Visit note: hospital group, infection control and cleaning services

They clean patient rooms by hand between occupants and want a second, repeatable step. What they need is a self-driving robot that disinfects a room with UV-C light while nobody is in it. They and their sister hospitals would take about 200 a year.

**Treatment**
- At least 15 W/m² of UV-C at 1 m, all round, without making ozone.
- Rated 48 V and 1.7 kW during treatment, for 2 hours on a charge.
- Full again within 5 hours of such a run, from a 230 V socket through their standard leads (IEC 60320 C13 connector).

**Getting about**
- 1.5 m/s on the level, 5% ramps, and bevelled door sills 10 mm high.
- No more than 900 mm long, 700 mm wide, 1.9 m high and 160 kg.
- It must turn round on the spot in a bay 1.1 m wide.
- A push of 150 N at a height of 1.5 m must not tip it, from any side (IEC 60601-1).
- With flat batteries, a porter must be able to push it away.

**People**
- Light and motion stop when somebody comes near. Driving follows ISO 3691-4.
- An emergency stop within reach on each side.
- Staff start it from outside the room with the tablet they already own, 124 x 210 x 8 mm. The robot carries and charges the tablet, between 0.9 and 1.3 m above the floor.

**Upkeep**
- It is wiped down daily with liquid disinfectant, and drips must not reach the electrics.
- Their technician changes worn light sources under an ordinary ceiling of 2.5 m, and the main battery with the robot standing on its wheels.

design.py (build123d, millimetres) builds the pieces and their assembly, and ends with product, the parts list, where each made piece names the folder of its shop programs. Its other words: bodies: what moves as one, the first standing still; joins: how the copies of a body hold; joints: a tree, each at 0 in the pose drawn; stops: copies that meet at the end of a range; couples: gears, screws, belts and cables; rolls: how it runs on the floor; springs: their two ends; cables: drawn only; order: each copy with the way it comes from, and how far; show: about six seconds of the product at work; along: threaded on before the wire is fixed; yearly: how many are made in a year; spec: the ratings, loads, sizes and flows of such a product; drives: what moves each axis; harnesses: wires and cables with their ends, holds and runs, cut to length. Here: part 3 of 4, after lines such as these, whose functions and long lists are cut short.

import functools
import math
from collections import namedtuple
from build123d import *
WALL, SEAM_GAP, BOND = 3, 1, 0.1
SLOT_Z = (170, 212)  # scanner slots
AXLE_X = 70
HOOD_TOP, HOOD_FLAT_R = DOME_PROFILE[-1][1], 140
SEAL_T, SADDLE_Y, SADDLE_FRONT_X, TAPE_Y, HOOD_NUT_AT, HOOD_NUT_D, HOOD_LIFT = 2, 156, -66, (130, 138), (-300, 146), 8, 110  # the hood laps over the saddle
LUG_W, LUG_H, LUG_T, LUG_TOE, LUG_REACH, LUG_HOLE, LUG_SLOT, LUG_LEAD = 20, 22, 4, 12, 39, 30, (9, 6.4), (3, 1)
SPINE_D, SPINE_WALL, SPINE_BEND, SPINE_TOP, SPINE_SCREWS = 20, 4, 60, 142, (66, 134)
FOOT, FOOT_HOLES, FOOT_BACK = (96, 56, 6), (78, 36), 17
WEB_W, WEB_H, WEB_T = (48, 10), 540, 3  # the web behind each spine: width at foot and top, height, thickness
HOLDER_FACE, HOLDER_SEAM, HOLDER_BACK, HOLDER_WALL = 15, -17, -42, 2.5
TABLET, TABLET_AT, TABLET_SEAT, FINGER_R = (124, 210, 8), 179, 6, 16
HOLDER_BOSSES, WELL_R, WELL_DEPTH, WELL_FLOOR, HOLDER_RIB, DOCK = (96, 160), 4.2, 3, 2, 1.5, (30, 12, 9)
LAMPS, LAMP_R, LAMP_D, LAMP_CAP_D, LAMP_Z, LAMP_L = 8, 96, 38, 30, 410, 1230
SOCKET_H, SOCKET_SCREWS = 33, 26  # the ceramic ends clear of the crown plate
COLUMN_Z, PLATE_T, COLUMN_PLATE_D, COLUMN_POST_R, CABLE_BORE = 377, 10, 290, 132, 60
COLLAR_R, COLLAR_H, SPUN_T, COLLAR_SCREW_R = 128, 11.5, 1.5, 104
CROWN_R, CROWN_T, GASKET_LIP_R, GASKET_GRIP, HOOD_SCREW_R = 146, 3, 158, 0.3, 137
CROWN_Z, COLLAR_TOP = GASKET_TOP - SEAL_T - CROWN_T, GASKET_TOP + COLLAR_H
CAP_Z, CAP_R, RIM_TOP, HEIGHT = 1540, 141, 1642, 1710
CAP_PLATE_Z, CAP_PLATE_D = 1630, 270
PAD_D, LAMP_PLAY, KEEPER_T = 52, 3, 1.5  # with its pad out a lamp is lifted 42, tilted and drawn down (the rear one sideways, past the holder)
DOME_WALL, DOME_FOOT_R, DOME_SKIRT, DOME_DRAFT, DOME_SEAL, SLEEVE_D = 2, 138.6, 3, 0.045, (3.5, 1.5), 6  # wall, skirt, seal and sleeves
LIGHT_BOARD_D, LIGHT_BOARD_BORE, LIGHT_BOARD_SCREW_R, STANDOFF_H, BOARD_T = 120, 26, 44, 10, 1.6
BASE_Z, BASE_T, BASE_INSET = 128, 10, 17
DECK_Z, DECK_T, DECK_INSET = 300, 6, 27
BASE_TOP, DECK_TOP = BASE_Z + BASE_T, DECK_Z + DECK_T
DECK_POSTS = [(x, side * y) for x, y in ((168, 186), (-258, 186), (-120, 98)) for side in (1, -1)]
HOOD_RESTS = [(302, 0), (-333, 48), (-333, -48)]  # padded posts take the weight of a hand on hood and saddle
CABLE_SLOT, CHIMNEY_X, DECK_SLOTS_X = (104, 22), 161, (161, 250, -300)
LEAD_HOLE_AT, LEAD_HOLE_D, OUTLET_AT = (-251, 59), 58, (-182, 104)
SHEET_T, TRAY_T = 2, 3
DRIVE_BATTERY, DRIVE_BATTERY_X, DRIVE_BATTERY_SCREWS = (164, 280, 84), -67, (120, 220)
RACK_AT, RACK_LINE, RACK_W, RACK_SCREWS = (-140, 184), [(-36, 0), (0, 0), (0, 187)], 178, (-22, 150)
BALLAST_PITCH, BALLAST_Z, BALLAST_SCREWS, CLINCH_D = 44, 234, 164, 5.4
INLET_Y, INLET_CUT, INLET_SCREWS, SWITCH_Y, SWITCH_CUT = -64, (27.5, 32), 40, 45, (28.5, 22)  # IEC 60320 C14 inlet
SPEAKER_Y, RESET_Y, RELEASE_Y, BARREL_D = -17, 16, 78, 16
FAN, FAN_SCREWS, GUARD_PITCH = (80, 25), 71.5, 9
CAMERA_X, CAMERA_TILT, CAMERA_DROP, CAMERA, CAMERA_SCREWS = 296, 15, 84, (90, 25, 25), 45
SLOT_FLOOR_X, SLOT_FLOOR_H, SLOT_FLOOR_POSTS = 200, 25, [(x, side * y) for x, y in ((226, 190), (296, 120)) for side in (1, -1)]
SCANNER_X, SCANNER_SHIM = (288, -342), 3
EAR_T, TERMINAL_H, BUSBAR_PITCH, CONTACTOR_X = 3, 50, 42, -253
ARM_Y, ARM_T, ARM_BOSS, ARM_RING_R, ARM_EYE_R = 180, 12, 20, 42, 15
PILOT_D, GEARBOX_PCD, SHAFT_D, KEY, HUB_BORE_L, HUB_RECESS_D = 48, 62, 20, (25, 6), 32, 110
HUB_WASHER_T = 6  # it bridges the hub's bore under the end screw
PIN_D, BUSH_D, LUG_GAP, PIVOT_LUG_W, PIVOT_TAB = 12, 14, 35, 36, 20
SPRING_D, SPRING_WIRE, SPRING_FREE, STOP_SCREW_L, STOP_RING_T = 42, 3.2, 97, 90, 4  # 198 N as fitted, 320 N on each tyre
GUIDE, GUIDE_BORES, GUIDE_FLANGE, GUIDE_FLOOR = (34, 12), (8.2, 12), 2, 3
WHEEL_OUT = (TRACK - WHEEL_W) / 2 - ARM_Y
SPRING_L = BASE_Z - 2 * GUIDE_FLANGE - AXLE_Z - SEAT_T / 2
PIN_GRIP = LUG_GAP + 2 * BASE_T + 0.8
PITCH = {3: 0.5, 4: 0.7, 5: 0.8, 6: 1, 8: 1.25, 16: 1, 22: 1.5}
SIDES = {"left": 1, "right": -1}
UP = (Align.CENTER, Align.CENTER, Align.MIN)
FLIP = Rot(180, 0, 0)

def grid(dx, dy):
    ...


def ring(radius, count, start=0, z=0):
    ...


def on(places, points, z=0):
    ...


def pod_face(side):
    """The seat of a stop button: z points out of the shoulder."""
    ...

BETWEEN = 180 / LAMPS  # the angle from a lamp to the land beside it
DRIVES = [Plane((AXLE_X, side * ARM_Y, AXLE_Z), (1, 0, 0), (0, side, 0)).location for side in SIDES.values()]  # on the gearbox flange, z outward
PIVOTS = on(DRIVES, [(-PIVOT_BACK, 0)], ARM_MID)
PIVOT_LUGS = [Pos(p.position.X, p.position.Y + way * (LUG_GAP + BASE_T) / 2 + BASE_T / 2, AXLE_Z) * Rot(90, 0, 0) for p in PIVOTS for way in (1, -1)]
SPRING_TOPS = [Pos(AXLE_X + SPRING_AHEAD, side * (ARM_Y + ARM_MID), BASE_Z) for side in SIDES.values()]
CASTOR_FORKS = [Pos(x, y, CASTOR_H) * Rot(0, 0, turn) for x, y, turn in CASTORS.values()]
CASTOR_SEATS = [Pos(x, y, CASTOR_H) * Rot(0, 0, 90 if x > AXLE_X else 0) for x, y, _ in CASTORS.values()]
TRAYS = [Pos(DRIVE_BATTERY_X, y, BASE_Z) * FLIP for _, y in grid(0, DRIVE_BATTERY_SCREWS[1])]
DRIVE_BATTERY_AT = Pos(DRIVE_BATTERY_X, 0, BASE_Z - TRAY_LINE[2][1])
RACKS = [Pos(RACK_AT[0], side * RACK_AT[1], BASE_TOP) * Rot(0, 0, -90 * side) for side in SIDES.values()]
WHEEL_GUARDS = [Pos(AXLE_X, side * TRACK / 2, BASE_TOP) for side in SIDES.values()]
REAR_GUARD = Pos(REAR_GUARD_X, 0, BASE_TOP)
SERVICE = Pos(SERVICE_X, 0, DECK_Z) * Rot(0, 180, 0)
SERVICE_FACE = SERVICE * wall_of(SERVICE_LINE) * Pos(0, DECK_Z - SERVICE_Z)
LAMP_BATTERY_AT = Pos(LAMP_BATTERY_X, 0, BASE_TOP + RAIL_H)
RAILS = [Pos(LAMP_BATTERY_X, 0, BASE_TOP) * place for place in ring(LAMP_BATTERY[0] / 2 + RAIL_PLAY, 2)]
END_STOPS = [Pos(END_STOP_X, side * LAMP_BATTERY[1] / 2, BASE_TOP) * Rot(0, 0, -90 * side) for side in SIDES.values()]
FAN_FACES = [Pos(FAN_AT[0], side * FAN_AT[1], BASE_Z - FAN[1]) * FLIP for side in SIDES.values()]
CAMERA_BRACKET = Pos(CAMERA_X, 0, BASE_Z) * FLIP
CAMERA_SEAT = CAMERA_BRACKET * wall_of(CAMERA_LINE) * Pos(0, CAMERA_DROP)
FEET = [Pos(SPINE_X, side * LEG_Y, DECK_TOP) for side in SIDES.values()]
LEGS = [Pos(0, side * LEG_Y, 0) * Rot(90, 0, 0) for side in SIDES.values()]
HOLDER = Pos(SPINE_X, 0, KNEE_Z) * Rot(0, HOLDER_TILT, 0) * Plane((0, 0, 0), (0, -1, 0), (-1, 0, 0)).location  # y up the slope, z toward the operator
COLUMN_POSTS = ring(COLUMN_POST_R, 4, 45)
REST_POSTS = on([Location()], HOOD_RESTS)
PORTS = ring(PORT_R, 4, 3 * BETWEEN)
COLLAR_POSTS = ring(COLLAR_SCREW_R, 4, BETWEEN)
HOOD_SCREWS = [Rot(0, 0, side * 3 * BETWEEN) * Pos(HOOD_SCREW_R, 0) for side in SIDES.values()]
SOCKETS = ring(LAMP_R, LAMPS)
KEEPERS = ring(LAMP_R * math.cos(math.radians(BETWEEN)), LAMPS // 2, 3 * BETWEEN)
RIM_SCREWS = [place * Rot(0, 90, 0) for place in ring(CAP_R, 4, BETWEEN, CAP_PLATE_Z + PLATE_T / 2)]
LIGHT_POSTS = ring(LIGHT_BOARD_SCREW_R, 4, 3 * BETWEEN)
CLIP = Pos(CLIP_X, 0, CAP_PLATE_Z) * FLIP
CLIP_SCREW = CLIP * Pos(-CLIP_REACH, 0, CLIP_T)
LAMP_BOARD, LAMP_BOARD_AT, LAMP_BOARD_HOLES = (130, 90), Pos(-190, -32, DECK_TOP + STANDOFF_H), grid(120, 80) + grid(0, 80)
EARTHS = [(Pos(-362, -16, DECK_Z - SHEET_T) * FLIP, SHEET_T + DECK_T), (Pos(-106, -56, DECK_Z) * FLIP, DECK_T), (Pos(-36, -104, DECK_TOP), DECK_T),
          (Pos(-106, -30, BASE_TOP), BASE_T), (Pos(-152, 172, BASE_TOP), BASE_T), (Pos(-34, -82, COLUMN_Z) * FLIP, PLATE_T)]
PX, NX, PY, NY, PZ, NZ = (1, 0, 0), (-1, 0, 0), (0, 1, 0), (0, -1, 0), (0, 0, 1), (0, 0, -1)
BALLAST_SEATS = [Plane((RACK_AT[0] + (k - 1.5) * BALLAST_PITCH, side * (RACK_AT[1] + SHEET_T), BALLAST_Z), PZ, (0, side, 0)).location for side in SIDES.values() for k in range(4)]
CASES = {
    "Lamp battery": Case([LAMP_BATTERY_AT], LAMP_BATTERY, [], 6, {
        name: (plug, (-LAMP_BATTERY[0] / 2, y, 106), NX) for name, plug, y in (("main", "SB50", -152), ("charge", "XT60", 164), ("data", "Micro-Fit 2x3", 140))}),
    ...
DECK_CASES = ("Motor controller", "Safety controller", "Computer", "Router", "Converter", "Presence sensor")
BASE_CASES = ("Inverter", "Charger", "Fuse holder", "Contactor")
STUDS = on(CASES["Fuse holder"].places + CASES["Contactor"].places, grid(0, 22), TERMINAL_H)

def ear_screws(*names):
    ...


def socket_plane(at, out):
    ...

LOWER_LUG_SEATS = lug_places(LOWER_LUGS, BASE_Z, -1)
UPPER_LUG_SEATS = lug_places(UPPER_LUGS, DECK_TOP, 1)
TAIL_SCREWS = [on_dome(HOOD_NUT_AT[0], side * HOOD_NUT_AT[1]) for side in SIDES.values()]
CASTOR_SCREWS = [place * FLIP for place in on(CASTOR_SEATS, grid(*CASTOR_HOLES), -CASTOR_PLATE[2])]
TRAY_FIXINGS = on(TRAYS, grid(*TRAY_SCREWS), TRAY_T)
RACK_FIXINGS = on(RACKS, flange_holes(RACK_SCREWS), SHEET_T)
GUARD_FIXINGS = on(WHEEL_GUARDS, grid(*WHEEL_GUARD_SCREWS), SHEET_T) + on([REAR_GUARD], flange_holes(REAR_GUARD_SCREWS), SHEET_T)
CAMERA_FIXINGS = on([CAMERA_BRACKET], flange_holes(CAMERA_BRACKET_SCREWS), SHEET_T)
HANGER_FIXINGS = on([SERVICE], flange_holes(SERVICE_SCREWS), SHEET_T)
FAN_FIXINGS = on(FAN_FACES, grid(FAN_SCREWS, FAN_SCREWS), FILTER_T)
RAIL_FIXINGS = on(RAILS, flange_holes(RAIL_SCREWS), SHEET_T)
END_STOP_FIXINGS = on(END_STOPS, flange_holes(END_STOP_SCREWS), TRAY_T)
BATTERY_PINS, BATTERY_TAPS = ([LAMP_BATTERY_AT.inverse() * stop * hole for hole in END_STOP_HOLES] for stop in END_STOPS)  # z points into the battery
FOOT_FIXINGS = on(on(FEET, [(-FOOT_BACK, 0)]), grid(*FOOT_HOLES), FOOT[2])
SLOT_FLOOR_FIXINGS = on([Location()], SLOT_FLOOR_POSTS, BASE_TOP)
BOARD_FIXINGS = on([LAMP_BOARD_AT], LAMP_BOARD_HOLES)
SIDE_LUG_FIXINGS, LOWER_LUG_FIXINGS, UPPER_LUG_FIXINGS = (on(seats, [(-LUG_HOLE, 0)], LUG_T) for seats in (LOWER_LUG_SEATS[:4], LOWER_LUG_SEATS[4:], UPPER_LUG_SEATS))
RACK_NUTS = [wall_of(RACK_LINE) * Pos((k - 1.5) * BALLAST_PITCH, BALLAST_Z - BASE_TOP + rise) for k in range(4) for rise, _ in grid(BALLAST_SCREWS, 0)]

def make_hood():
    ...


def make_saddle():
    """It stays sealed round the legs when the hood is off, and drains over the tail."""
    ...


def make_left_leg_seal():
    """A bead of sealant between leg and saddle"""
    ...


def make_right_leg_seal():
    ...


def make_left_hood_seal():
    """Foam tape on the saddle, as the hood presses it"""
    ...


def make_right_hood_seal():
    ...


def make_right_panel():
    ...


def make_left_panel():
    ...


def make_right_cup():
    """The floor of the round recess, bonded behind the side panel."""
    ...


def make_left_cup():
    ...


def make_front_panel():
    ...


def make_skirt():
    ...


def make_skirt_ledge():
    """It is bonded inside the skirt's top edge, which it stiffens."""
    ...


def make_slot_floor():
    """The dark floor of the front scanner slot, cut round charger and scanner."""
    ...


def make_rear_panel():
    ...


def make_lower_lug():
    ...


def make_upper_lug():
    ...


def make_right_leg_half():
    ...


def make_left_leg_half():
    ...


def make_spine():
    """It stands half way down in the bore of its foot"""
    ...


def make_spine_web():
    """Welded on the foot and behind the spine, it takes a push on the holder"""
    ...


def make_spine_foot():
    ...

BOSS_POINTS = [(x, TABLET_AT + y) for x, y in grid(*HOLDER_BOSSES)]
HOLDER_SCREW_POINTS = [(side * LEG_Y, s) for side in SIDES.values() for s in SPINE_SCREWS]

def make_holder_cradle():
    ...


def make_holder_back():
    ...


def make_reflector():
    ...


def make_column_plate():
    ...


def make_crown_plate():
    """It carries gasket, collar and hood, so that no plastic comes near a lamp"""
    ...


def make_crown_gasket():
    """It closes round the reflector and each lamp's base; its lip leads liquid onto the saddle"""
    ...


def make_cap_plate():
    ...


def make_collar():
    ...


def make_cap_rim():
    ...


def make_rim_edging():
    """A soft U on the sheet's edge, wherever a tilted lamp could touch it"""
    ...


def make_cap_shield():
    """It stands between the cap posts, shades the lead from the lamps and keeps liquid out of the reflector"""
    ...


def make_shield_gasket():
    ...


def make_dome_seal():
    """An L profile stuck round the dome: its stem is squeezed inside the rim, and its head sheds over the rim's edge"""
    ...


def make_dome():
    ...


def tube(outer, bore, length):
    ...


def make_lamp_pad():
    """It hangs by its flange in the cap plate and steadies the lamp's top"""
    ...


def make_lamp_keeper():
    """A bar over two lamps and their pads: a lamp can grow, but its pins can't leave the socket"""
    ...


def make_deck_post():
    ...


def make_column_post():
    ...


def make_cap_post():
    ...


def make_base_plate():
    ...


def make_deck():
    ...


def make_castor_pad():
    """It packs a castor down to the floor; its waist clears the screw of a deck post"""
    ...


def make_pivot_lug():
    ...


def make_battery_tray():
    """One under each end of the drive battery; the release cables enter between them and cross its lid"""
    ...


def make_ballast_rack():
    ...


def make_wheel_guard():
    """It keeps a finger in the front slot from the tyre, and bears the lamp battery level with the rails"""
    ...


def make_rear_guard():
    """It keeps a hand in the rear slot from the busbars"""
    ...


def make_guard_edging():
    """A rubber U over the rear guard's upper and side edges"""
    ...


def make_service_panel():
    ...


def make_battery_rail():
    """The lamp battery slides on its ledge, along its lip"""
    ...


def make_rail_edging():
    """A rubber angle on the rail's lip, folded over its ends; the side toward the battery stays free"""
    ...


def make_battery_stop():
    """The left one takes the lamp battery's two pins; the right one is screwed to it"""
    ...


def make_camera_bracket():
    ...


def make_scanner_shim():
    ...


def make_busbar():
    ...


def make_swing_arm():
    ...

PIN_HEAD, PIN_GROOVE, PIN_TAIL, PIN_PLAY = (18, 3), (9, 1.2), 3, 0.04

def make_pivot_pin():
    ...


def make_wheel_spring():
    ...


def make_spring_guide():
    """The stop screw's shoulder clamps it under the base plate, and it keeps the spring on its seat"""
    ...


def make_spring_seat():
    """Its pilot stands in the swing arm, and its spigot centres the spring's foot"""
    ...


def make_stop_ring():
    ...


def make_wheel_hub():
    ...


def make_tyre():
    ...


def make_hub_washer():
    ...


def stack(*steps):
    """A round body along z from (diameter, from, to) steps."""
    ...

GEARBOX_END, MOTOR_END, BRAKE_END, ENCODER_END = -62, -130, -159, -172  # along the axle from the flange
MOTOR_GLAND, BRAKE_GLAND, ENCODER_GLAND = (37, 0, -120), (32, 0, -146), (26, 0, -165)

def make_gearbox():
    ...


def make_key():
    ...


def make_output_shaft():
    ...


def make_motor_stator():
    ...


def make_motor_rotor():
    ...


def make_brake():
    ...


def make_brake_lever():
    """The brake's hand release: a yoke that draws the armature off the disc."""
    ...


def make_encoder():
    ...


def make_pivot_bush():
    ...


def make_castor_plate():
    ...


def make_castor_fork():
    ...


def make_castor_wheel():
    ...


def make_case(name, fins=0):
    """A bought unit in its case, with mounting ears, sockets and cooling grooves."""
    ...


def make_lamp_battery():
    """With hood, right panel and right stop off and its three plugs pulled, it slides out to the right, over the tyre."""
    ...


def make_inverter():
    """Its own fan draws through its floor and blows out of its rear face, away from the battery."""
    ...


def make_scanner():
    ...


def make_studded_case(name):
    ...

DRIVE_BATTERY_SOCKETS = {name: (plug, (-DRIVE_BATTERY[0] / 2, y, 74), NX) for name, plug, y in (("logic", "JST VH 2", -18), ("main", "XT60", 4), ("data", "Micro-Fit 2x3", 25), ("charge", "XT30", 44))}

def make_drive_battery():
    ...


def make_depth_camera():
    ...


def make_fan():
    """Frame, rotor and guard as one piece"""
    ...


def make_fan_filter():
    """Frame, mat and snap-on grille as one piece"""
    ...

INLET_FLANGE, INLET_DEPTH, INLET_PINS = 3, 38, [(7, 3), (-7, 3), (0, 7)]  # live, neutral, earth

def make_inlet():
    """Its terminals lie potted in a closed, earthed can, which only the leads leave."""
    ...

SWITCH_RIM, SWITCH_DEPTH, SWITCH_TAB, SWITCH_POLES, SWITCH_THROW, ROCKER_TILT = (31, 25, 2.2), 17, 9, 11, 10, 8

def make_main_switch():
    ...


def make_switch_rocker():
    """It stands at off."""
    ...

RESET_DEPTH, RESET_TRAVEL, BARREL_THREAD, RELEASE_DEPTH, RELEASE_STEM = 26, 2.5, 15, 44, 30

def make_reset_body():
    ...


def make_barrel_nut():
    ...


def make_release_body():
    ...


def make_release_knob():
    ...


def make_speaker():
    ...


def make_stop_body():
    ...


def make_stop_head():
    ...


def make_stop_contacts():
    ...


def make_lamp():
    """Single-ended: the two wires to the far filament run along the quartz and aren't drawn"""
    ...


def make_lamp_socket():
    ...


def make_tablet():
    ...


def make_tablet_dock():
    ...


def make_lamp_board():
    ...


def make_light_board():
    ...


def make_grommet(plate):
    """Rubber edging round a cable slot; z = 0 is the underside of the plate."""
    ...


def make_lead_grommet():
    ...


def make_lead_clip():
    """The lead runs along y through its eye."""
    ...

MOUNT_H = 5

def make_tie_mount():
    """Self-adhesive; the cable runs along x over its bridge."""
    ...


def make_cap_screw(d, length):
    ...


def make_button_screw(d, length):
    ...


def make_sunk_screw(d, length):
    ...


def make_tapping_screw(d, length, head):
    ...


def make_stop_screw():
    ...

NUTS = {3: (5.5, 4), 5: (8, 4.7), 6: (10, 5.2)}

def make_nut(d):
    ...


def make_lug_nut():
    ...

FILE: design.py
def make_well_nut():
    """Rubber, with a brass thread in its foot; its flange lies between saddle and hood."""
    with BuildPart() as nut:
        add(stack((12, -SEAL_T, 0), (HOOD_NUT_D, -13, 0)))
        Hole(2)
    return nut.part


def make_clinch_nut():
    with BuildPart() as nut:
        add(stack((CLINCH_D, -0.9, 0), (7.9, 0, 2)))
        Hole(2)
    return nut.part


LOCK_WASHERS = {5: (10, 5.3, 0.6), 6: (10, 6.4, 0.7), 8: (13, 8.4, 0.8)}  # outside, bore, thickness when pressed flat
EARTH_RING_Z = LOCK_WASHERS[5][2] + NUTS[5][1]  # a first nut locks each earth stud to its plate; the ring lies on it
STANDOFF_FLATS = {3: 5.5, 4: 7}


def make_standoff(d, height):
    flats, pitch = STANDOFF_FLATS[d], PITCH[d]
    with BuildPart() as standoff:
        Cylinder(0.59 * flats, height, align=UP)
        chamfer(standoff.edges().filter_by(GeomType.CIRCLE), 0.08 * flats)
        with BuildSketch():
            RegularPolygon(flats / 2, 6, major_radius=False, rotation=30)
        extrude(amount=height, mode=Mode.INTERSECT)
        with Locations((0, 0, height)):
            Hole(d / 2, min(height - 1.5, 2 * d))
        add(stack((d - 1.3 * pitch, -1.5 * pitch, 0), (d, -2 * d, -1.5 * pitch)))  # undercut and stud
        chamfer(standoff.edges().sort_by(Axis.Z)[0], 0.6 * pitch)
    return standoff.part


def make_e_clip():
    with BuildPart() as clip:
        add(tube(18.5, PIN_GROOVE[0], 1.1))
        Box(20, 7.6, 4, align=(Align.MIN, Align.CENTER, Align.CENTER), mode=Mode.SUBTRACT)
    return clip.part


CHARGER_BACK = CASES["Charger"].places[0].position.X - CASES["Charger"].size[0] / 2
# Tie mounts: what each sticks on, where, the way that face looks, the way the cable runs, and the cable's diameter
MOUNTS = {
    **{f"{name} {what}": ("Deck-1", (100, side * y, DECK_TOP), PZ, NX, d) for name, side in SIDES.items() for what, y, d in (("motor", 42, 8.2), ("encoder", 19, 4.6))},
    **{f"{name} {what} riser": ("Charger-1", (CHARGER_BACK, side * y, 215), NX, PZ, d) for name, side in SIDES.items() for what, y, d in (("motor", 38, 8.2), ("encoder", 19, 4.6))},
    **{f"{name} brake riser": ("Charger-1", (CHARGER_BACK, side * 28, 235), NX, PZ, 4) for name, side in SIDES.items()},
    "rear net": ("Deck-1", (-185, 26, DECK_TOP), PZ, PX, 5), "rear io": ("Deck-1", (-185, 42, DECK_TOP), PZ, PX, 5), "drive power": ("Deck-1", (-185, 58, DECK_TOP), PZ, PX, 7),
    "net crossing": ("Motor controller-1", (0, -4, DECK_TOP + 25), PZ, PX, 5), "io crossing": ("Motor controller-1", (0, 30, DECK_TOP + 25), PZ, PX, 5),
    "safety 1": ("Deck-1", (-35, 112, DECK_TOP), PZ, PX, 6), "safety 2": ("Deck-1", (95, 138, DECK_TOP), PZ, PX, 6), "converter": ("Deck-1", (-34, 156, DECK_TOP), PZ, PY, 4),
    "12 V 1": ("Deck-1", (44, 92, DECK_TOP), PZ, NY, 4), "12 V 2": ("Deck-1", (44, -92, DECK_TOP), PZ, NY, 4),
    "camera 1": ("Charger-1", (CHARGER_BACK, 0, 215), NX, PZ, 4), "camera 2": ("Deck-1", (136, -85, DECK_TOP), PZ, NY, 4),
    **{f"{name} {k}": ("Base plate-1", (x, y, BASE_TOP), PZ, way, d) for name, y, xs, way, d in
       (("mains", -160, (-130, 90), PX, 6), ("charge", 166, (100, -30), NX, 5), ("lamp charge", 146, (100, -30), NX, 7)) for k, x in enumerate(xs, 1)},
    "mains 3": ("Charger-1", (CHARGER_BACK, -88, 215), NX, PZ, 6), "charge 3": ("Ballast rack-1", (-165, RACK_AT[1], 190), NY, NX, 5),
    **{f"{name} fan": ("Base plate-1", (-222, side * 244, BASE_TOP), PZ, (0.8, 0.6 * side, 0), 3) for name, side in SIDES.items()},
    "standby 1": ("Deck-1", (186, -68, DECK_TOP), PZ, NX, 3), "standby 2": ("Deck-1", (-70, -66, DECK_TOP), PZ, NX, 3),
    "sensor 2": ("Converter-1", (84, 214, DECK_TOP + 28), PZ, (0.87, -0.5, 0), 4.2), "sensor 4": ("Computer-1", (72, -194, DECK_TOP + 36), PZ, (0.6, 0.8, 0), 4.2),
    "sensor 4 crossing": ("Router-1", (206, -97, DECK_TOP + 34), PZ, PY, 4.2),
    "sensor 3": ("Deck-1", (-185, 74, DECK_TOP), PZ, PX, 4.2), "sensor 3 crossing": ("Motor controller-1", (0, 48, DECK_TOP + 25), PZ, PX, 4.2),
    "state": ("Deck-1", (-16, 226, DECK_TOP), PZ, NY, 3), "state crossing": ("Motor controller-1", (-26, -36, DECK_TOP + 25), PZ, NY, 3),
    "left stop": ("Converter-1", (70, 190, DECK_TOP + 28), PZ, PX, 4), "right stop": ("Computer-1", (70, -152, DECK_TOP + 36), PZ, PX, 4),
    **{f"lamp {k}": ("Column plate-1", (x, y, COLUMN_Z), NZ, tuple(Vector(PX).rotate(Axis.Z, turn)), 4) for k, (x, y, turn) in
       enumerate([(124, 48, 250), (32, 124, 315), (-46, 124, 330), (-121, 62, 345), (-124, -48, 60), (-62, -121, 80), (-36, -130, 45), (32, -118, 50)], 1)},
    "tablet": ("Deck-1", (-292, -70, DECK_Z), NZ, NY, 4),
    "cap": ("Column plate-1", (-44, 0, COLUMN_Z), NZ, PX, 3),
}
PLATE_TOP, CAP_PLATE_TOP = COLUMN_Z + PLATE_T, CAP_PLATE_Z + PLATE_T
PODS = [pod_face(side) for side in SIDES.values()]
INLET, SWITCH = SERVICE_FACE * Pos(INLET_Y, 0) * Rot(0, 0, 180), SERVICE_FACE * Pos(SWITCH_Y, 0)
SPEAKER, RESET, RELEASE = (SERVICE_FACE * Pos(y, 0) for y in (SPEAKER_Y, RESET_Y, RELEASE_Y))
COLLAR_STANDOFF_H = COLLAR_H + SEAL_T - SPUN_T
RING_T = 1.2  # a ring terminal's tongue


def placed(part, places, shift=Location()):
    return [place * shift * part for place in places]


def lift(z):
    return Pos(0, 0, z)


if __name__ == "__main__":
    drive_bearing, rotor_bearing = tube(42, 20, 12), tube(22, 8, 7)
    deck_posts = on([Location()], DECK_POSTS)
    gearbox_screws = [drive * hole for drive in DRIVES for hole in ring(GEARBOX_PCD / 2, 4, 45, ARM_T)]
    hub_screws = [drive * lift(WHEEL_OUT + HUB_BORE_L + HUB_WASHER_T) for drive in DRIVES]
    reflector_screws = [port * lift(COLUMN_Z) * FLIP for port in PORTS]
    terminals = [stud * lift(RING_T if k in (0, 5) else SHEET_T) for k, stud in enumerate(STUDS)]
    earth_rings, earth_heads = [seat for seat, _ in EARTHS], [seat * lift(-metal) * FLIP for seat, metal in EARTHS]
    droop_stops = [top * lift(2 - GUIDE_FLOOR - STOP_SCREW_L) for top in SPRING_TOPS]
    bump_stops = [Pos(AXLE_X, side * (ARM_Y + ARM_T / 2), BASE_Z - STOP_RING_T) for side in SIDES.values()]
    lock, locked = {d: tube(*size) for d, size in LOCK_WASHERS.items()}, {d: lift(size[2]) for d, size in LOCK_WASHERS.items()}
    assembly = Compound(children=[
        lift(BASE_Z) * make_base_plate(),  # Base plate-1
        *placed(make_pivot_lug(), PIVOT_LUGS),  # Pivot lug
        *placed(make_swing_arm(), DRIVES),  # Swing arm
        *placed(make_pivot_bush(), [pivot * turn for pivot in PIVOTS for turn in (Location(), FLIP)], lift((ARM_T + ARM_BOSS) / 2)),  # Pivot bush
        *placed(make_pivot_pin(), PIVOTS, lift(LUG_GAP / 2 + BASE_T) * FLIP),  # Pivot pin
        *placed(make_e_clip(), PIVOTS, lift(LUG_GAP / 2 + BASE_T - PIN_GRIP - 0.05) * FLIP),  # Pin clip
        *placed(make_gearbox(), DRIVES),  # Gearbox
        *placed(make_output_shaft(), DRIVES),  # Output shaft
        *placed(drive_bearing, [drive * lift(z) for drive in DRIVES for z in (-22, -3)]),  # Output bearing
        *placed(tube(42, SHAFT_D, 7), DRIVES, lift(9)),  # Shaft seal
        *placed(make_motor_stator(), DRIVES),  # Motor stator

        *placed(make_motor_rotor(), DRIVES),  # Motor rotor
        *placed(rotor_bearing, [drive * lift(z) for drive in DRIVES for z in (-128, -71)]),  # Rotor bearing
        *placed(make_brake(), DRIVES),  # Brake
        *placed(make_brake_lever(), DRIVES),  # Brake lever
        *placed(tube(42, 8, 5), DRIVES, lift(MOTOR_END - 5.2)),  # Brake disc
        *placed(make_encoder(), DRIVES),  # Encoder
        *placed(lock[6], gearbox_screws),  # Gearbox washer
        *placed(make_cap_screw(6, 20), gearbox_screws, locked[6]),  # Gearbox screw
        *placed(make_key(), DRIVES),  # Key
        *placed(make_wheel_hub(), DRIVES, lift(WHEEL_OUT)),  # Wheel hub
        *placed(make_tyre(), DRIVES, lift(WHEEL_OUT)),  # Tyre
        *placed(make_hub_washer(), DRIVES, lift(WHEEL_OUT + HUB_BORE_L)),  # Hub washer
        *placed(lock[8], hub_screws),  # Hub lock washer
        *placed(make_button_screw(8, 20), hub_screws, locked[8]),  # Hub screw
        *placed(make_wheel_spring(), SPRING_TOPS, lift(-GUIDE_FLANGE - SPRING_L)),  # Wheel spring
        *placed(make_spring_seat(), SPRING_TOPS, lift(-2 * GUIDE_FLANGE - SPRING_L)),  # Spring seat
        *placed(make_spring_guide(), SPRING_TOPS, FLIP),  # Spring guide
        *placed(make_stop_screw(), SPRING_TOPS, lift(-GUIDE_FLOOR) * FLIP),  # Stop screw
        *placed(tube(20, 10.5, 2), SPRING_TOPS, lift(-GUIDE_FLOOR - STOP_SCREW_L)),  # Stop washer
        *placed(make_stop_ring(), droop_stops + bump_stops + on([Location()], HOOD_RESTS, COLUMN_Z)),  # Stop ring
        *placed(make_castor_pad(), CASTOR_SEATS),  # Castor pad
        *placed(make_castor_plate(), CASTOR_SEATS),  # Castor plate
        *placed(make_castor_fork(), CASTOR_FORKS),  # Castor fork
        *placed(make_castor_wheel(), CASTOR_FORKS),  # Castor wheel
        *placed(lock[8], CASTOR_SCREWS),  # Castor washer
        *placed(make_button_screw(8, 25), CASTOR_SCREWS, locked[8]),  # Castor screw
        *placed(make_battery_tray(), TRAYS),  # Battery tray
        DRIVE_BATTERY_AT * make_drive_battery(),  # Drive battery-1
        *placed(make_button_screw(6, 12), on([DRIVE_BATTERY_AT], grid(*DRIVE_BATTERY_SCREWS), -TRAY_T), FLIP),  # Drive battery screw
        *placed(make_button_screw(6, 12), TRAY_FIXINGS),  # Tray screw
        CAMERA_BRACKET * make_camera_bracket(),  # Camera bracket-1
        CAMERA_SEAT * make_depth_camera(),  # Depth camera-1
        *placed(make_button_screw(3, 6), on([CAMERA_SEAT], grid(CAMERA_SCREWS, 0), -SHEET_T), FLIP),  # Camera screw
        *placed(make_button_screw(4, 8), CAMERA_FIXINGS),  # Camera bracket screw
        Pos(CHIMNEY_X, 0, BASE_Z) * make_grommet(BASE_T),  # Base grommet-1
        Pos(*LEAD_HOLE_AT, BASE_Z) * make_lead_grommet(),  # Lead grommet-1
        *placed(make_grommet(DECK_T), [Pos(x, 0, DECK_Z) for x in DECK_SLOTS_X]),  # Grommet
        *placed(make_ballast_rack(), RACKS),  # Ballast rack
        *placed(make_clinch_nut(), [rack * nut for rack in RACKS for nut in RACK_NUTS]),  # Rack nut
        *placed(make_button_screw(5, 10), RACK_FIXINGS),  # Rack screw
        *placed(make_case("Ballast", 3), BALLAST_SEATS),  # Ballast
        *placed(make_button_screw(4, 8), ear_screws("Ballast")),  # Ballast screw
        *placed(make_battery_rail(), RAILS),  # Battery rail
        *placed(make_rail_edging(), RAILS),  # Rail edging
        *placed(make_button_screw(5, 10), RAIL_FIXINGS),  # Rail screw
        *placed(make_battery_stop(), END_STOPS),  # Battery stop
        *placed(make_button_screw(6, 12), END_STOP_FIXINGS),  # Battery stop screw
        LAMP_BATTERY_AT * make_lamp_battery(),  # Lamp battery-1
        *placed(make_button_screw(6, 12), [LAMP_BATTERY_AT * tap for tap in BATTERY_TAPS], lift(-TRAY_T) * FLIP),  # Lamp battery screw
        *placed(make_inverter(), CASES["Inverter"].places),  # Inverter
        *placed(make_case("Charger", 23), CASES["Charger"].places),  # Charger
        *placed(make_studded_case("Fuse holder"), CASES["Fuse holder"].places),  # Fuse holder
        *placed(make_studded_case("Contactor"), CASES["Contactor"].places),  # Contactor
        *placed(make_button_screw(5, 10), ear_screws(*BASE_CASES)),  # Base unit screw
        *placed(make_busbar(), [STUDS[1], STUDS[3]], Pos(0, BUSBAR_PITCH / 2)),  # Busbar
        *placed(lock[6], terminals),  # Terminal washer
        *placed(make_nut(6), terminals, locked[6]),  # Terminal nut
        *placed(make_button_screw(5, 20), earth_heads[:3]),  # Earth stud
        *placed(make_button_screw(5, 25), earth_heads[3:]),  # Long earth stud
        *placed(lock[5], earth_rings),  # Earth lock washer
        *placed(make_nut(5), earth_rings, locked[5]),  # Earth stud nut
        *placed(make_nut(5), earth_rings, lift(EARTH_RING_Z + RING_T)),  # Earth nut
        *placed(make_wheel_guard(), WHEEL_GUARDS),  # Wheel guard
        REAR_GUARD * make_rear_guard(),  # Rear guard-1
        REAR_GUARD * make_guard_edging(),  # Guard edging-1
        *placed(make_button_screw(5, 10), GUARD_FIXINGS),  # Guard screw
        *placed(make_scanner_shim(), CASES["Scanner"].places, lift(-SCANNER_SHIM)),  # Scanner shim
        *placed(make_scanner(), CASES["Scanner"].places),  # Scanner
        *placed(make_cap_screw(5, 14), ear_screws("Scanner")),  # Scanner screw
        *placed(make_standoff(3, SLOT_FLOOR_H), SLOT_FLOOR_FIXINGS),  # Slot floor standoff
        lift(BASE_TOP + SLOT_FLOOR_H) * make_slot_floor(),  # Slot floor-1
        *placed(make_button_screw(3, 8), SLOT_FLOOR_FIXINGS, lift(SLOT_FLOOR_H + WALL)),  # Slot floor screw
        *placed(make_deck_post(), deck_posts, lift(BASE_TOP)),  # Deck post
        *placed(make_button_screw(8, 20), deck_posts, lift(BASE_Z) * FLIP),  # Post screw
        lift(DECK_Z) * make_deck(),  # Deck-1
        *placed(make_button_screw(8, 20), deck_posts, lift(DECK_TOP)),  # Deck screw
        *placed(make_column_post(), COLUMN_POSTS + REST_POSTS, lift(DECK_TOP)),  # Column post
        *placed(make_button_screw(8, 20), COLUMN_POSTS + REST_POSTS, lift(DECK_Z) * FLIP),  # Column post screw
        SERVICE * make_service_panel(),  # Service panel-1
        INLET * make_inlet(),  # Mains inlet-1
        *placed(make_sunk_screw(3, 10), on([INLET], grid(INLET_SCREWS, 0), INLET_FLANGE)),  # Inlet screw
        *placed(make_nut(3), on([INLET], grid(INLET_SCREWS, 0), -SHEET_T), FLIP),  # Inlet nut
        SWITCH * make_main_switch(),  # Main switch-1
        SWITCH * make_switch_rocker(),  # Switch rocker-1
        RESET * make_reset_body(),  # Reset body-1
        RESET * stack((12, -0.5, 2.3)),  # Reset button-1
        RESET * make_barrel_nut(),  # Reset nut-1
        RELEASE * make_release_body(),  # Release body-1
        RELEASE * make_release_knob(),  # Release knob-1
        RELEASE * make_barrel_nut(),  # Release nut-1
        SPEAKER * lift(-SHEET_T) * make_speaker(),  # Speaker-1
        *placed(make_button_screw(4, 8), HANGER_FIXINGS),  # Hanger screw
        *placed(make_fan(), FAN_FACES),  # Fan
        *placed(make_fan_filter(), FAN_FACES),  # Fan filter
        *placed(make_cap_screw(4, 40), FAN_FIXINGS),  # Fan screw
        *placed(make_case("Motor controller"), CASES["Motor controller"].places),  # Motor controller
        *placed(make_case("Safety controller"), CASES["Safety controller"].places),  # Safety controller
        *placed(make_case("Computer", 7), CASES["Computer"].places),  # Computer
        *placed(make_case("Router", 5), CASES["Router"].places),  # Router
        *placed(make_case("Converter"), CASES["Converter"].places),  # Converter
        *placed(make_case("Presence sensor"), CASES["Presence sensor"].places),  # Presence sensor
        *placed(make_button_screw(4, 8), ear_screws(*DECK_CASES)),  # Deck unit screw
        *placed(make_standoff(3, STANDOFF_H), BOARD_FIXINGS, lift(-STANDOFF_H)),  # Board standoff
        LAMP_BOARD_AT * make_lamp_board(),  # Lamp board-1
        *placed(make_button_screw(3, 6), BOARD_FIXINGS, lift(BOARD_T)),  # Board screw
        *placed(make_tie_mount(), [Plane(at, way, face).location for _, at, face, way, _ in MOUNTS.values()]),  # Tie mount
        lift(COLUMN_Z) * make_column_plate(),  # Column plate-1
        *placed(make_cap_screw(8, 25), COLUMN_POSTS, lift(PLATE_TOP)),  # Column screw
        lift(PLATE_TOP) * make_reflector(),  # Reflector-1
        *placed(lock[6], reflector_screws),  # Reflector washer
        *placed(make_cap_screw(6, 25), reflector_screws, locked[6]),  # Reflector screw
        *placed(make_lamp_socket(), SOCKETS, lift(PLATE_TOP)),  # Lamp socket
        *placed(make_cap_screw(3, 16), on(SOCKETS, grid(0, SOCKET_SCREWS), COLUMN_Z), FLIP),  # Socket screw
        *placed(make_standoff(4, CROWN_Z - PLATE_TOP), COLLAR_POSTS, lift(PLATE_TOP)),  # Hood standoff
        lift(CROWN_Z) * make_crown_plate(),  # Crown plate-1
        *placed(make_clinch_nut(), HOOD_SCREWS, lift(CROWN_Z) * FLIP),  # Crown nut
        lift(CROWN_Z + CROWN_T) * make_crown_gasket(),  # Crown gasket-1
        *placed(make_spine_foot(), FEET),  # Spine foot
        *placed(make_spine(), FEET),  # Spine
        *placed(make_spine_web(), FEET, Pos(-SPINE_D / 2, WEB_T / 2, FOOT[2]) * Rot(90, 0, 0)),  # Spine web
        *placed(make_cap_screw(6, 12), FOOT_FIXINGS),  # Foot screw
        *placed(make_right_leg_half(), LEGS),  # Right leg half
        *placed(make_left_leg_half(), LEGS),  # Left leg half
        make_saddle(),  # Saddle-1
        Location() * make_left_leg_seal(),  # Left leg seal-1
        make_right_leg_seal(),  # Right leg seal-1
        Location() * make_left_hood_seal(),  # Left hood seal-1
        make_right_hood_seal(),  # Right hood seal-1
        *placed(make_well_nut(), TAIL_SCREWS, lift(-WALL)),  # Well nut
        make_front_panel(),  # Front panel-1
        make_rear_panel(),  # Rear panel-1
        make_left_panel(),  # Left panel-1
        Location() * make_right_panel(),  # Right panel-1
        make_left_cup(),  # Left cup-1
        Location() * make_right_cup(),  # Right cup-1
        make_skirt(),  # Skirt-1
        lift(SLOT_Z[0] - WALL) * make_skirt_ledge(),  # Skirt ledge-1
        *placed(make_lower_lug(), LOWER_LUG_SEATS),  # Lower lug
        *placed(make_upper_lug(), UPPER_LUG_SEATS),  # Upper lug
        *placed(tube(10, 5.3, 1), LOWER_LUG_FIXINGS),  # Lower lug washer
        *placed(tube(10, 5.3, 1), UPPER_LUG_FIXINGS),  # Upper lug washer
        *placed(make_button_screw(5, 12), LOWER_LUG_FIXINGS, lift(1)),  # Lower lug screw
        *placed(make_button_screw(5, 10), UPPER_LUG_FIXINGS, lift(1)),  # Upper lug screw
        *placed(make_lug_nut(), SIDE_LUG_FIXINGS),  # Side lug nut
        *placed(make_button_screw(5, 20), SIDE_LUG_FIXINGS, lift(-LUG_T - BASE_T) * FLIP),  # Side lug screw
        make_hood(),  # Hood-1
        *placed(make_button_screw(4, 12), HOOD_SCREWS, lift(HOOD_TOP)),  # Hood screw
        *placed(make_button_screw(4, 16), TAIL_SCREWS),  # Tail screw
        *placed(make_stop_body(), PODS),  # Stop button body
        *placed(make_stop_head(), PODS),  # Stop button head
        *placed(tube(29, 22, 6), PODS, lift(-WALL - 6)),  # Stop button nut
        *placed(make_stop_contacts(), PODS, lift(-13)),  # Stop button contacts
        *placed(make_standoff(4, COLLAR_STANDOFF_H), COLLAR_POSTS, lift(CROWN_Z + CROWN_T)),  # Collar standoff
        lift(COLLAR_TOP) * Rot(0, 0, 2 * BETWEEN) * FLIP * make_collar(),  # Collar-1
        *placed(make_button_screw(4, 6), COLLAR_POSTS, lift(COLLAR_TOP)),  # Collar screw
        HOLDER * make_holder_cradle(),  # Holder cradle-1
        HOLDER * make_holder_back(),  # Holder back-1
        *placed(make_button_screw(4, 6), on([HOLDER], HOLDER_SCREW_POINTS, HOLDER_FACE - WELL_DEPTH)),  # Holder screw
        *placed(make_tapping_screw(2.9, 13, 5.5), on([HOLDER], BOSS_POINTS, TABLET_SEAT - WELL_DEPTH)),  # Holder back screw
        HOLDER * Pos(0, TABLET_AT, TABLET_SEAT) * make_tablet_dock(),  # Tablet dock-1
        HOLDER * Pos(0, TABLET_AT, TABLET_SEAT) * make_tablet(),  # Tablet-1
        lift(CAP_Z) * make_cap_rim(),  # Cap rim-1
        *placed(make_rim_edging(), ring(0, LAMPS, 180, CAP_Z)),  # Rim edging
        *placed(stack((6, -35, 0)), PORTS, lift(CAP_Z + 17)),  # Cap stud
        *placed(make_cap_post(), PORTS, lift(CAP_Z + SPUN_T)),  # Cap post
        lift(CAP_Z + SPUN_T) * make_shield_gasket(),  # Shield gasket-1
        lift(CAP_PLATE_Z) * FLIP * make_cap_shield(),  # Cap shield-1
        lift(CAP_PLATE_Z) * make_cap_plate(),  # Cap plate-1
        CLIP * make_lead_clip(),  # Lead clip-1
        CLIP_SCREW * make_button_screw(3, 8),  # Clip screw-1
        *placed(make_button_screw(6, 25), PORTS, lift(CAP_PLATE_TOP)),  # Cap plate screw
        *placed(make_standoff(3, STANDOFF_H), LIGHT_POSTS, lift(CAP_PLATE_TOP)),  # Light standoff
        lift(CAP_PLATE_TOP + STANDOFF_H) * make_light_board(),  # Light board-1
        *placed(make_button_screw(3, 6), LIGHT_POSTS, lift(CAP_PLATE_TOP + STANDOFF_H + BOARD_T)),  # Light board screw
        *placed(make_lamp(), SOCKETS, lift(LAMP_Z)),  # Lamp
        *placed(make_lamp_pad(), SOCKETS, lift(CAP_PLATE_TOP)),  # Lamp pad
        *placed(tube(SLEEVE_D, 3.2, LAMP_PLAY), KEEPERS, lift(CAP_PLATE_TOP)),  # Keeper spacer
        *placed(make_lamp_keeper(), KEEPERS, lift(CAP_PLATE_TOP + LAMP_PLAY)),  # Lamp keeper
        *placed(make_button_screw(3, 12), KEEPERS, lift(CAP_PLATE_TOP + LAMP_PLAY + KEEPER_T)),  # Keeper screw
        lift(CAP_PLATE_Z) * make_dome(),  # Dome-1
        lift(RIM_TOP) * make_dome_seal(),  # Dome seal-1
        *placed(tube(SLEEVE_D, 3.2, CAP_R - CAP_PLATE_D / 2), RIM_SCREWS, FLIP),  # Rim sleeve
        *placed(make_button_screw(3, 12), RIM_SCREWS),  # Rim screw
    ])


# ---- Wiring
# 48 V, 35 A (40 A when nearly empty): lamp battery, 50 A fuse, two contactors in series, inverter. 230 V, 7 A: inverter, two chains of four ballasts, one four-wire lead to each lamp.
# 24 V, 25 A with both motors at their rating: drive battery with its 30 A fuse, motor controller; a motor cable and an encoder cable to each gearmotor.
# 24 V, 5 A: drive battery, lamp board with its 6.3 A fuse, then a fuse for each branch: safety controller with scanners and presence sensors 1.5 A, its outputs (brakes, coils) 2 A,
# converter 2.5 A, motor controller's logic 0.5 A, cap 0.5 A, tablet 1 A, fans with the board's own controller 1 A. The charger's 24 V, 1 A standby output feeds that last branch too, through a diode.
# 12 V, 3 A: converter, computer, router; the camera takes 5 V over USB. 230 V, 6 A: inlet with its 8 A fuse, charger; the batteries' charge ports are fused at 25 A and 10 A.
# Each pole of the main switch closes the enable loop of one battery: switched off, both batteries' outputs are dead.
# Earth: inlet, service panel and deck, then base plate, inverter and column, each lead on a stud of its own, on metal that is masked from the coat.
# Stop buttons, scanners and presence sensors each go to the safety controller on two tested channels, which are high only while all is clear.
# Each brake has its own cable from a tested two-pole output of the safety controller. At a stop this drops both contactor coils and RUN at once, on which the motors brake;
# at standstill, or after 0.3 s at the latest, it cuts both brakes and both torque-off inputs, whatever the motor controller does.
# A scanner's or presence sensor's stop doesn't latch the drives: they start again by themselves once the fields have been clear for 2 s (ISO 3691-4).
# The lamps stay off until the operator restarts them from the tablet outside the room, over Wi-Fi and the safety controller's Ethernet link, with all fields clear.
# The reset button only acknowledges a stop button or the brake release; it is taken while someone stands in the fields, and nothing starts before he has left them.
# The safety controller also reads the charger's mains contact, the brake release and the contactors' mirror contacts.
# With the lamps off, the presence sensors change to their near field and guard the flanks between the scanners' fields.
# The computer reads both batteries' charge over CAN, and the ballasts' lamp-on contacts in one loop a side; an open loop ends the cycle as failed.
# Room air comes in under the hem and through the base plate: a filtered fan blows up each bank of ballasts, and the inverter's own fan through the inverter.
# It leaves by the rear vents and both scanner slots, passing the controls and the charger. The two fans also run while the robot charges switched off.

def spot(place, point=(0, 0, 0)):
    return [round(v, 2) for v in (place * Pos(*point)).position]


def heading(place, way=PZ):
    return [round(v, 5) for v in (place * Pos(*way)).position - place.position]


def end(copy, by, place, at, out, **more):
    return {"on": copy, "by": by, "at": spot(place, at), "out": heading(place, out), "row": heading(place, tuple(socket_plane(at, out).x_dir)), **more}


def socket(unit, name, number=1, **more):
    by, at, out = CASES[unit].sockets[name]
    return end(f"{unit}-{number}", by, CASES[unit].places[number - 1], at, out, **more)


def header(ref, board="Lamp board-1"):
    return {"board": board, "ref": ref}


def battery_socket(name):
    by, at, out = DRIVE_BATTERY_SOCKETS[name]
    return end("Drive battery-1", by, DRIVE_BATTERY_AT, at, out)


def switch_tabs(x):
    """One tab of each pole."""
    return end("Main switch-1", "spade 6.3", SWITCH, (x, 0, -SWITCH_DEPTH - SWITCH_TAB), NZ, pitch=SWITCH_POLES, row=heading(SWITCH, PY))


def earth(number, out):
    seat = EARTHS[number - 1][0]
    return end(f"Long earth stud-{number - 3}" if number > 3 else f"Earth stud-{number}", "ring M5", seat, (0, 0, EARTH_RING_Z), out, row=heading(seat))


def mount(name):
    return f"Tie mount-{list(MOUNTS).index(name) + 1}"


def tie(name, after):
    host, at, face, way, d = MOUNTS[name]
    later = {"after": ON_DECK} if (after, host) == (ON_CHARGER, "Deck-1") else {}
    return {"tie": mount(name), "at": list(Vector(at) + Vector(face) * (MOUNT_H + d / 2)), "along": way, **later}


# Free lengths of each harness, from one end or hold to the next
CUT = {
    "Lamp battery": [195, 135], "Inverter plus": [160], "Lamp battery charge": [215, 135, 205], "Drive battery charge": [170, 135, 150, 270],
    "Left brake": [222, 145], "Right brake": [222, 215], "Safety data": [145], "Charger standby": [225, 270, 110],
    "Drive power": [440, 135], "Board feed": [450], "Service": [195, 60, 47, 70, 85, 145, 225, 285], "Mains inlet": [325, 230, 185, 145, 105], "Base earth": [185], "Inverter earth": [80],
    "Column earth": [90], "Rear bay": [160, 95, 100, 85, 390, 120, 280, 120], "Left motor": [228, 170, 45], "Right motor": [228, 170, 45], "Left encoder": [214, 168, 51],
    "Right encoder": [214, 168, 51], "Front scanner": [155], "Rear scanner": [230, 195, 235], "Front scanner data": [145], "Rear scanner data": [195, 200, 245],
    "Computer data": [125], "Camera": [270, 215, 90], "Charger state": [260], "Safety link": [235, 140, 70], "Torque off": [180], "Controller link": [105],
    "Computer CAN": [80], "Converter feed": [250, 70], "Computer feed": [75, 220, 50], "Router feed": [105], "Left ballast supply": [185, 80, 80, 80],
    "Right ballast supply": [185, 80, 80, 80], "Lamp 4": [205, 65], "Lamp 3": [170, 65], "Lamp 2": [200, 80], "Lamp 1": [325, 70], "Lamp 5": [210, 70],
    "Lamp 6": [165, 65], "Lamp 7": [140, 60], "Lamp 8": [165, 75], "Left stop": [270, 150], "Right stop": [270, 340], "Tablet": [140, 975], "Cap": [125, 1355, 165],
    "Left lamps on": [105, 280, 125, 46, 46, 80, 34, 34, 34], "Right lamps on": [125, 46, 46, 80, 34, 34, 34],
    "Presence sensor 1": [175], "Presence sensor 2": [90, 170], "Presence sensor 3": [220, 200, 272], "Presence sensor 4": [95, 195, 240],
}


def harness(name, after, ends, runs, wires=(), cables=(), holds=None, cover=None):
    lengths, laid = iter(CUT.get(name, ())), []
    for run in runs:
        via = [item for stop in run[:-1] for item in ([stop, next(lengths, 0)] if isinstance(stop, str) else [stop])] + run[-1:]
        laid.append({"via": via, "cover": cover} if cover else via)
    ties = {stop: tie(stop, after) for run in runs for stop in run if isinstance(stop, str) and stop in MOUNTS}
    return {"name": name, "after": after, "ends": ends, "holds": {**ties, **(holds or {})}, "runs": laid, "wires": list(wires), "cables": list(cables)}


def leads(name, after, a, via, b, size, cores, cover="sleeve", holds=None):
    """Single wires, pin for pin; cores are (net, colour, amps)."""
    wires = [[net, f"a.{pin}", f"b.{pin}", f"{size} {colour}", amps] for pin, (net, colour, amps) in enumerate(cores, 1)]
    return harness(name, after, {"a": a, "b": b}, [["a", *via, "b"]], wires, holds=holds, cover=cover)


def cable(name, after, a, via, b, kind, d, cores=()):
    made = {"kind": kind, "d": d, "from": "a", "to": "b"}
    if cores:
        made["cores"] = [[net, str(pin), str(pin), colour, amps] for pin, (net, colour, amps) in enumerate(cores, 1)]
    return harness(name, after, {"a": a, "b": b}, [["a", *via, "b"]], cables=[made])


def signals(nets, amps=0.1):
    return [(net, colour, amps) for net, colour in zip(nets.split(), ("brown", "blue", "white", "green", "yellow", "grey", "pink", "violet", "red"))]


def supply(net, amps):
    return [(net, "red", amps), ("GND", "black", amps)]


MAINS = [("L", "brown"), ("N", "blue"), ("PE", "green-yellow")]
BOND_CORE = [(*MAINS[2], 0)]
ON_BASE, ON_DECK, ON_COLUMN, ON_CAP = "Slot floor screw-1", "Deck screw-1", "Column screw-1", "Light board screw-1"
ON_CHARGER = mount("camera 1")  # the cables that rise behind the charger are tied before the deck goes on
ON_BATTERY = "Lamp battery screw-1"  # its plugs go in through the deck's hand holes
SENSOR_ROUTES = [[(312, 8, 360), (280, 60, 378)], [(44, 242, 360), "sensor 2", (170, 160, 380)],
                 [(-326, 8, 362), (-270, 62, 350), "sensor 3", (-100, 66, 335), "sensor 3 crossing", (100, 56, 340), (170, 52, 346), (200, 72, 378)],
                 [(44, -238, 360), "sensor 4", (150, -165, 360), (200, -135, 352), "sensor 4 crossing", (215, 0, 368), (222, 76, 385)]]
BRAKE_ROUTES = {"left": [(168, 44, 324)], "right": [(176, -12, 326), (202, 40, 319)]}
LAMP_ON_ROUTES = {"left": [(-20, -90, 340), "state crossing", (-26, 60, 350), (-16, 160, 330), "state", (-36, 250, 322), (-54, 258, 302), (-36, 266, 276)], "right": [(-46, -236, 330), (-54, -258, 302), (-36, -266, 276)]}

LAMP_ROUTES = {  # ballast: its socket, and the way there under the column plate
    1: (4, [(-196, 175, 352), (-165, 90, 364)]), 2: (3, [(-135, 185, 354)]), 3: (2, [(-90, 192, 352), (-10, 156, 364)]), 4: (1, [(-45, 195, 348), (60, 154, 354), (126, 110, 364), (132, 74, 370)]),
    5: (5, [(-195, -175, 352)]), 6: (6, [(-135, -190, 352), (-80, -155, 364)]), 7: (7, [(-92, -184, 350)]), 8: (8, [(-48, -188, 352)]),
}
harnesses = [
    harness("Lamp battery", ON_BASE,
            {"pack": socket("Lamp battery", "main", after=ON_BATTERY), "fuse": end("Fuse holder-1", "ring M6", STUDS[0], (0, 0, 0), (0.87, -0.5, 0), row=PZ), "inverter": socket("Inverter", "minus")},
            [["pack", (-135, -148, 250), (-195, -156, 204), "fuse"], ["pack", (-150, -168, 270), "inverter"]],
            [["+48V", "pack.1", "fuse.1", "10 mm2 silicone red", 40], ["0V_LAMPS", "pack.2", "inverter.1", "10 mm2 silicone black", 40]]),
    leads("Inverter plus", ON_BASE, end("Contactor-2", "ring M6", STUDS[5], (0, 0, 0), PY, row=PZ), [(-256, 44, 215), (-275, 18, 252)], socket("Inverter", "plus"), "10 mm2 silicone", [("+48V_LAMPS", "red", 40)], None),
    leads("Lamp battery charge", ON_BASE, socket("Charger", "48"), [(188, 148, 246), (164, 132, 215), (166, 138, 165), (140, 146, 148), "lamp charge 1", "lamp charge 2", (-85, 150, 165), (-108, 160, 235)],
          socket("Lamp battery", "charge", after=ON_BATTERY, keyed="by colour: black, the drive battery's is yellow"), "AWG12 silicone", supply("CHARGE48", 19)),
    leads("Drive battery charge", ON_BASE, socket("Charger", "24"), [(188, 146, 212), (172, 158, 172), (142, 164, 147), "charge 1", "charge 2", (-100, 174, 170), "charge 3", (-215, 158, 182), (-234, 100, 172), (-234, 66, 135), (-210, 50, 112)],
          battery_socket("charge"), "AWG16", supply("CHARGE24", 8)),
    leads("Drive power", ON_DECK, battery_socket("main"), [(-205, 12, 108), (-243, 44, 128), (-252, 58, 175), (-268, 64, 222), (-296, 46, 275), (-298, 42, 312), (-262, 54, 330), "drive power"],
          socket("Motor controller", "power"), "AWG12 silicone", supply("+24V_DRIVE", 25)),
    leads("Board feed", ON_DECK, battery_socket("logic"), [(-205, -8, 110), (-250, 28, 112), (-264, 48, 140), (-277, 50, 205), (-298, 32, 275), (-300, 28, 305), (-270, 12, 354)], header("J1"), "AWG18", supply("+24V_IN", 5)),
    harness("Service", ON_DECK,
            {"board": header("J9"), "common": switch_tabs(0), "on": switch_tabs(SWITCH_THROW), "reset": end("Reset body-1", "lead", RESET, (0, 0, -RESET_DEPTH), NZ),
             "release": end("Release body-1", "lead", RELEASE, (0, 1 - BARREL_D / 2, 8 - RELEASE_DEPTH), NY), "drive": battery_socket("data"),
             "lamp": socket("Lamp battery", "data", after=ON_BATTERY, keyed="by label; both batteries have the same pinout")},
            [["board", (-235, 14, 366), (-285, 6, 348), (-302, 2, 303), "panel"], ["panel", (-326, 30, 268), "reset"], ["panel", "common"], ["panel", (-316, 52, 272), "on"], ["panel", (-328, 66, 288), "release"],
             ["panel", (-300, 64, 282), (-256, 66, 268), "packs"], ["packs", (-238, 54, 175), (-250, 58, 128), (-215, 36, 110), "drive"], ["packs", (-236, 96, 198), (-215, 138, 215), (-130, 140, 262), "lamp"]],
            [[net, f"{a}.{pin}", f"{b}.{pin}", f"AWG24 {colour}", 0.1] for a, b in (("board", "drive"), ("drive", "lamp")) for pin, (net, colour, _) in enumerate(signals("CANH CANL GND"), 1)]
            + [[f"{pack}_{tab}".upper(), f"{tab}.{pole}", f"{pack}.{pin}", "AWG22 orange", 0.1] for pole, pack in enumerate(("drive", "lamp"), 1) for tab, pin in (("common", 4), ("on", 5))]
            + [[net, f"board.{pin}", to, "AWG24 grey", 0.1] for pin, net, to in ((4, "TEST", "reset.1"), (5, "REARM", "reset.2"), (6, "TEST", "release.1"), (7, "BRAKED", "release.2"))],
            holds={"panel": {"at": (-314, 20, 284), "along": PY}, "packs": {"at": (-238, 62, 232), "along": NZ}}, cover="twisted"),
    harness("Mains inlet", ON_DECK,
            {"inlet": end("Mains inlet-1", "lead", INLET, (0, 5, -INLET_DEPTH), NZ, pins={net: spot(INLET, (*pin, -INLET_DEPTH)) for (net, _), pin in zip(MAINS, INLET_PINS)}),
             "charger": socket("Charger", "mains"), "earth": earth(1, PX)},
            [["inlet", (-312, -70, 268), (-262, -130, 258), (-230, -172, 212), (-190, -170, 156), "mains 1", "mains 2", (152, -148, 148), (167, -100, 162), "mains 3", (164, -112, 262), (176, -148, 268), "charger"],
             ["inlet", (-312, -50, 276), (-322, -20, 289), "earth"]],
            [[net, f"inlet.{net}", f"charger.{pin}", f"1.0 mm2 600 V {colour}", 6] for pin, (net, colour) in enumerate(MAINS, 1)] + [["PE", "inlet.PE", "earth.1", "1.5 mm2 green-yellow"]], cover="sleeve"),
    leads("Base earth", ON_DECK, earth(2, PX), [(-70, -52, 270), (-70, -34, 170)], earth(4, PX), "2.5 mm2", BOND_CORE, None),
    leads("Inverter earth", ON_BASE, socket("Inverter", "earth"), [(-202, 160, 154)], earth(5, NX), "2.5 mm2", BOND_CORE, None),
    leads("Column earth", ON_COLUMN, earth(3, NX), [(-70, -94, 340)], earth(6, NX), "2.5 mm2", BOND_CORE, None),
    harness("Rear bay", ON_DECK,
            {"board": header("J5"), "k1": socket("Contactor", "coil", 1), "k2": socket("Contactor", "coil", 2), "speaker": end("Speaker-1", "lead", SPEAKER, (0, 0, -18), NZ),
             **{f"fan{k}": end(f"Fan-{k}", "lead", face, (0, -13 * side, -FAN[1]), NZ) for k, (face, side) in enumerate(zip(FAN_FACES, SIDES.values()), 1)}},
            [["board", (-275, -32, 356), (-300, -30, 305), "fork"], ["fork", "k1"], ["fork", (-276, -18, 222), "k2"], ["fork", (-328, -26, 245), "speaker"],
             ["fork", (-326, -10, 232), (-322, 60, 230), (-282, 140, 228), (-279, 190, 185), (-256, 218, 150), "left fan", (-160, 266, 156), "fan1"],
             ["fork", (-282, -100, 232), (-279, -190, 185), (-256, -218, 150), "right fan", (-160, -266, 156), "fan2"]],
            [[net, f"board.{2 * k + pin}", f"{unit}.{pin}", f"AWG22 {colour}", 0.2]
             for k, (unit, nets) in enumerate({"k1": ("SAFE1", "COIL1"), "k2": ("SAFE2", "COIL2"), "fan1": ("+24V_FANS", "FANS"), "fan2": ("+24V_FANS", "FANS"), "speaker": ("SPEAKER", "GND")}.items())
             for pin, net, colour in zip((1, 2), nets, ("red", "black"))]
            + [[net, a, b, "AWG24 grey", 0.1] for net, a, b in (("TEST", "board.11", "k1.3"), ("MIRROR", "k1.4", "k2.3"), ("OPENED", "k2.4", "board.12"))], holds={"fork": {"at": (-298, -38, 262), "along": NZ}}, cover="sleeve"),
    *[cable(f"{name.title()} motor", ON_CHARGER, end(f"Motor stator-{k}", "lead", drive, MOTOR_GLAND, PX), [(148, side * 44, 96), (CHIMNEY_X, side * 38, 135), f"{name} motor riser", (CHIMNEY_X, side * 38, 295), (138, side * 41, 326), f"{name} motor"],
            socket("Motor controller", f"{name} motor", after=ON_DECK), "4x1.5 robot cable", 8.2, [("U", "brown", 12), ("V", "black", 12), ("W", "grey", 12), ("FE", "blue", 0)])
      for k, ((name, side), drive) in enumerate(zip(SIDES.items(), DRIVES), 1)],
    *[cable(f"{name.title()} brake", ON_CHARGER, end(f"Brake-{k}", "lead", drive, BRAKE_GLAND, PX), [(148, side * 31, 88), (CHIMNEY_X, side * 28, 135), f"{name} brake riser", (CHIMNEY_X, side * 28, 300), *BRAKE_ROUTES[name]],
            socket("Safety controller", f"{name} brake", after=ON_DECK, keyed="by label; both outputs switch together"), "2x0.34 robot cable", 4, signals(f"BRAKE{k}+ BRAKE{k}-", 0.4))
      for k, ((name, side), drive) in enumerate(zip(SIDES.items(), DRIVES), 1)],
    *[cable(f"{name.title()} encoder", ON_CHARGER, end(f"Encoder-{k}", "lead", drive, ENCODER_GLAND, PX), [(148, side * 16, 87), (CHIMNEY_X, side * 18, 135), f"{name} encoder riser", (CHIMNEY_X, side * 18, 295), (138, side * 19, 326), f"{name} encoder"],
            socket("Motor controller", f"{name} encoder", after=ON_DECK), "8x0.14 screened robot cable", 4.6, signals("+5V GND A B Z HALL_U HALL_V HALL_W"))
      for k, ((name, side), drive) in enumerate(zip(SIDES.items(), DRIVES), 1)],
    cable("Front scanner", ON_DECK, socket("Scanner", "io", 1), [(249, 14, 300), (246, 40, 336)], socket("Safety controller", "front"), "8x0.14 cable", 5, signals("+24V_SAFE GND OSSD1 OSSD2 FIELD1 FIELD2 WARN FE", 0.2)),
    cable("Rear scanner", ON_DECK, socket("Scanner", "io", 2), [(-302, -10, 300), (-280, 22, 338), "rear io", "io crossing", (100, 30, 343), (170, 38, 350)], socket("Safety controller", "rear"),
          "8x0.14 cable", 5, signals("+24V_SAFE GND OSSD1 OSSD2 FIELD1 FIELD2 WARN FE", 0.2)),
    cable("Front scanner data", ON_DECK, socket("Scanner", "net", 1), [(249, -8, 300), (246, -35, 333)], socket("Router", "front"), "Cat6", 5),
    cable("Rear scanner data", ON_DECK, socket("Scanner", "net", 2), [(-302, 14, 298), (-270, 24, 326), "rear net", (-100, 24, 326), "net crossing", (90, -22, 344), (165, -22, 354)], socket("Router", "rear"), "Cat6", 5),
    cable("Safety data", ON_DECK, socket("Safety controller", "net"), [(220, 0, 344)], socket("Router", "safety"), "Cat6", 5),
    cable("Computer data", ON_DECK, socket("Computer", "net"), [(140, -196, 328), (190, -194, 328)], socket("Router", "computer"), "Cat6", 5),
    cable("Camera", ON_CHARGER, end("Depth camera-1", "USB-C", CAMERA_SEAT, (0, 0, 0), NZ), [(255, 0, 55), (185, 0, 95), (CHIMNEY_X, 0, 132), "camera 1", (CHIMNEY_X, 0, 303), (150, -30, 342), "camera 2", (134, -138, 324)],
          socket("Computer", "usb", after=ON_DECK), "USB cable", 4),
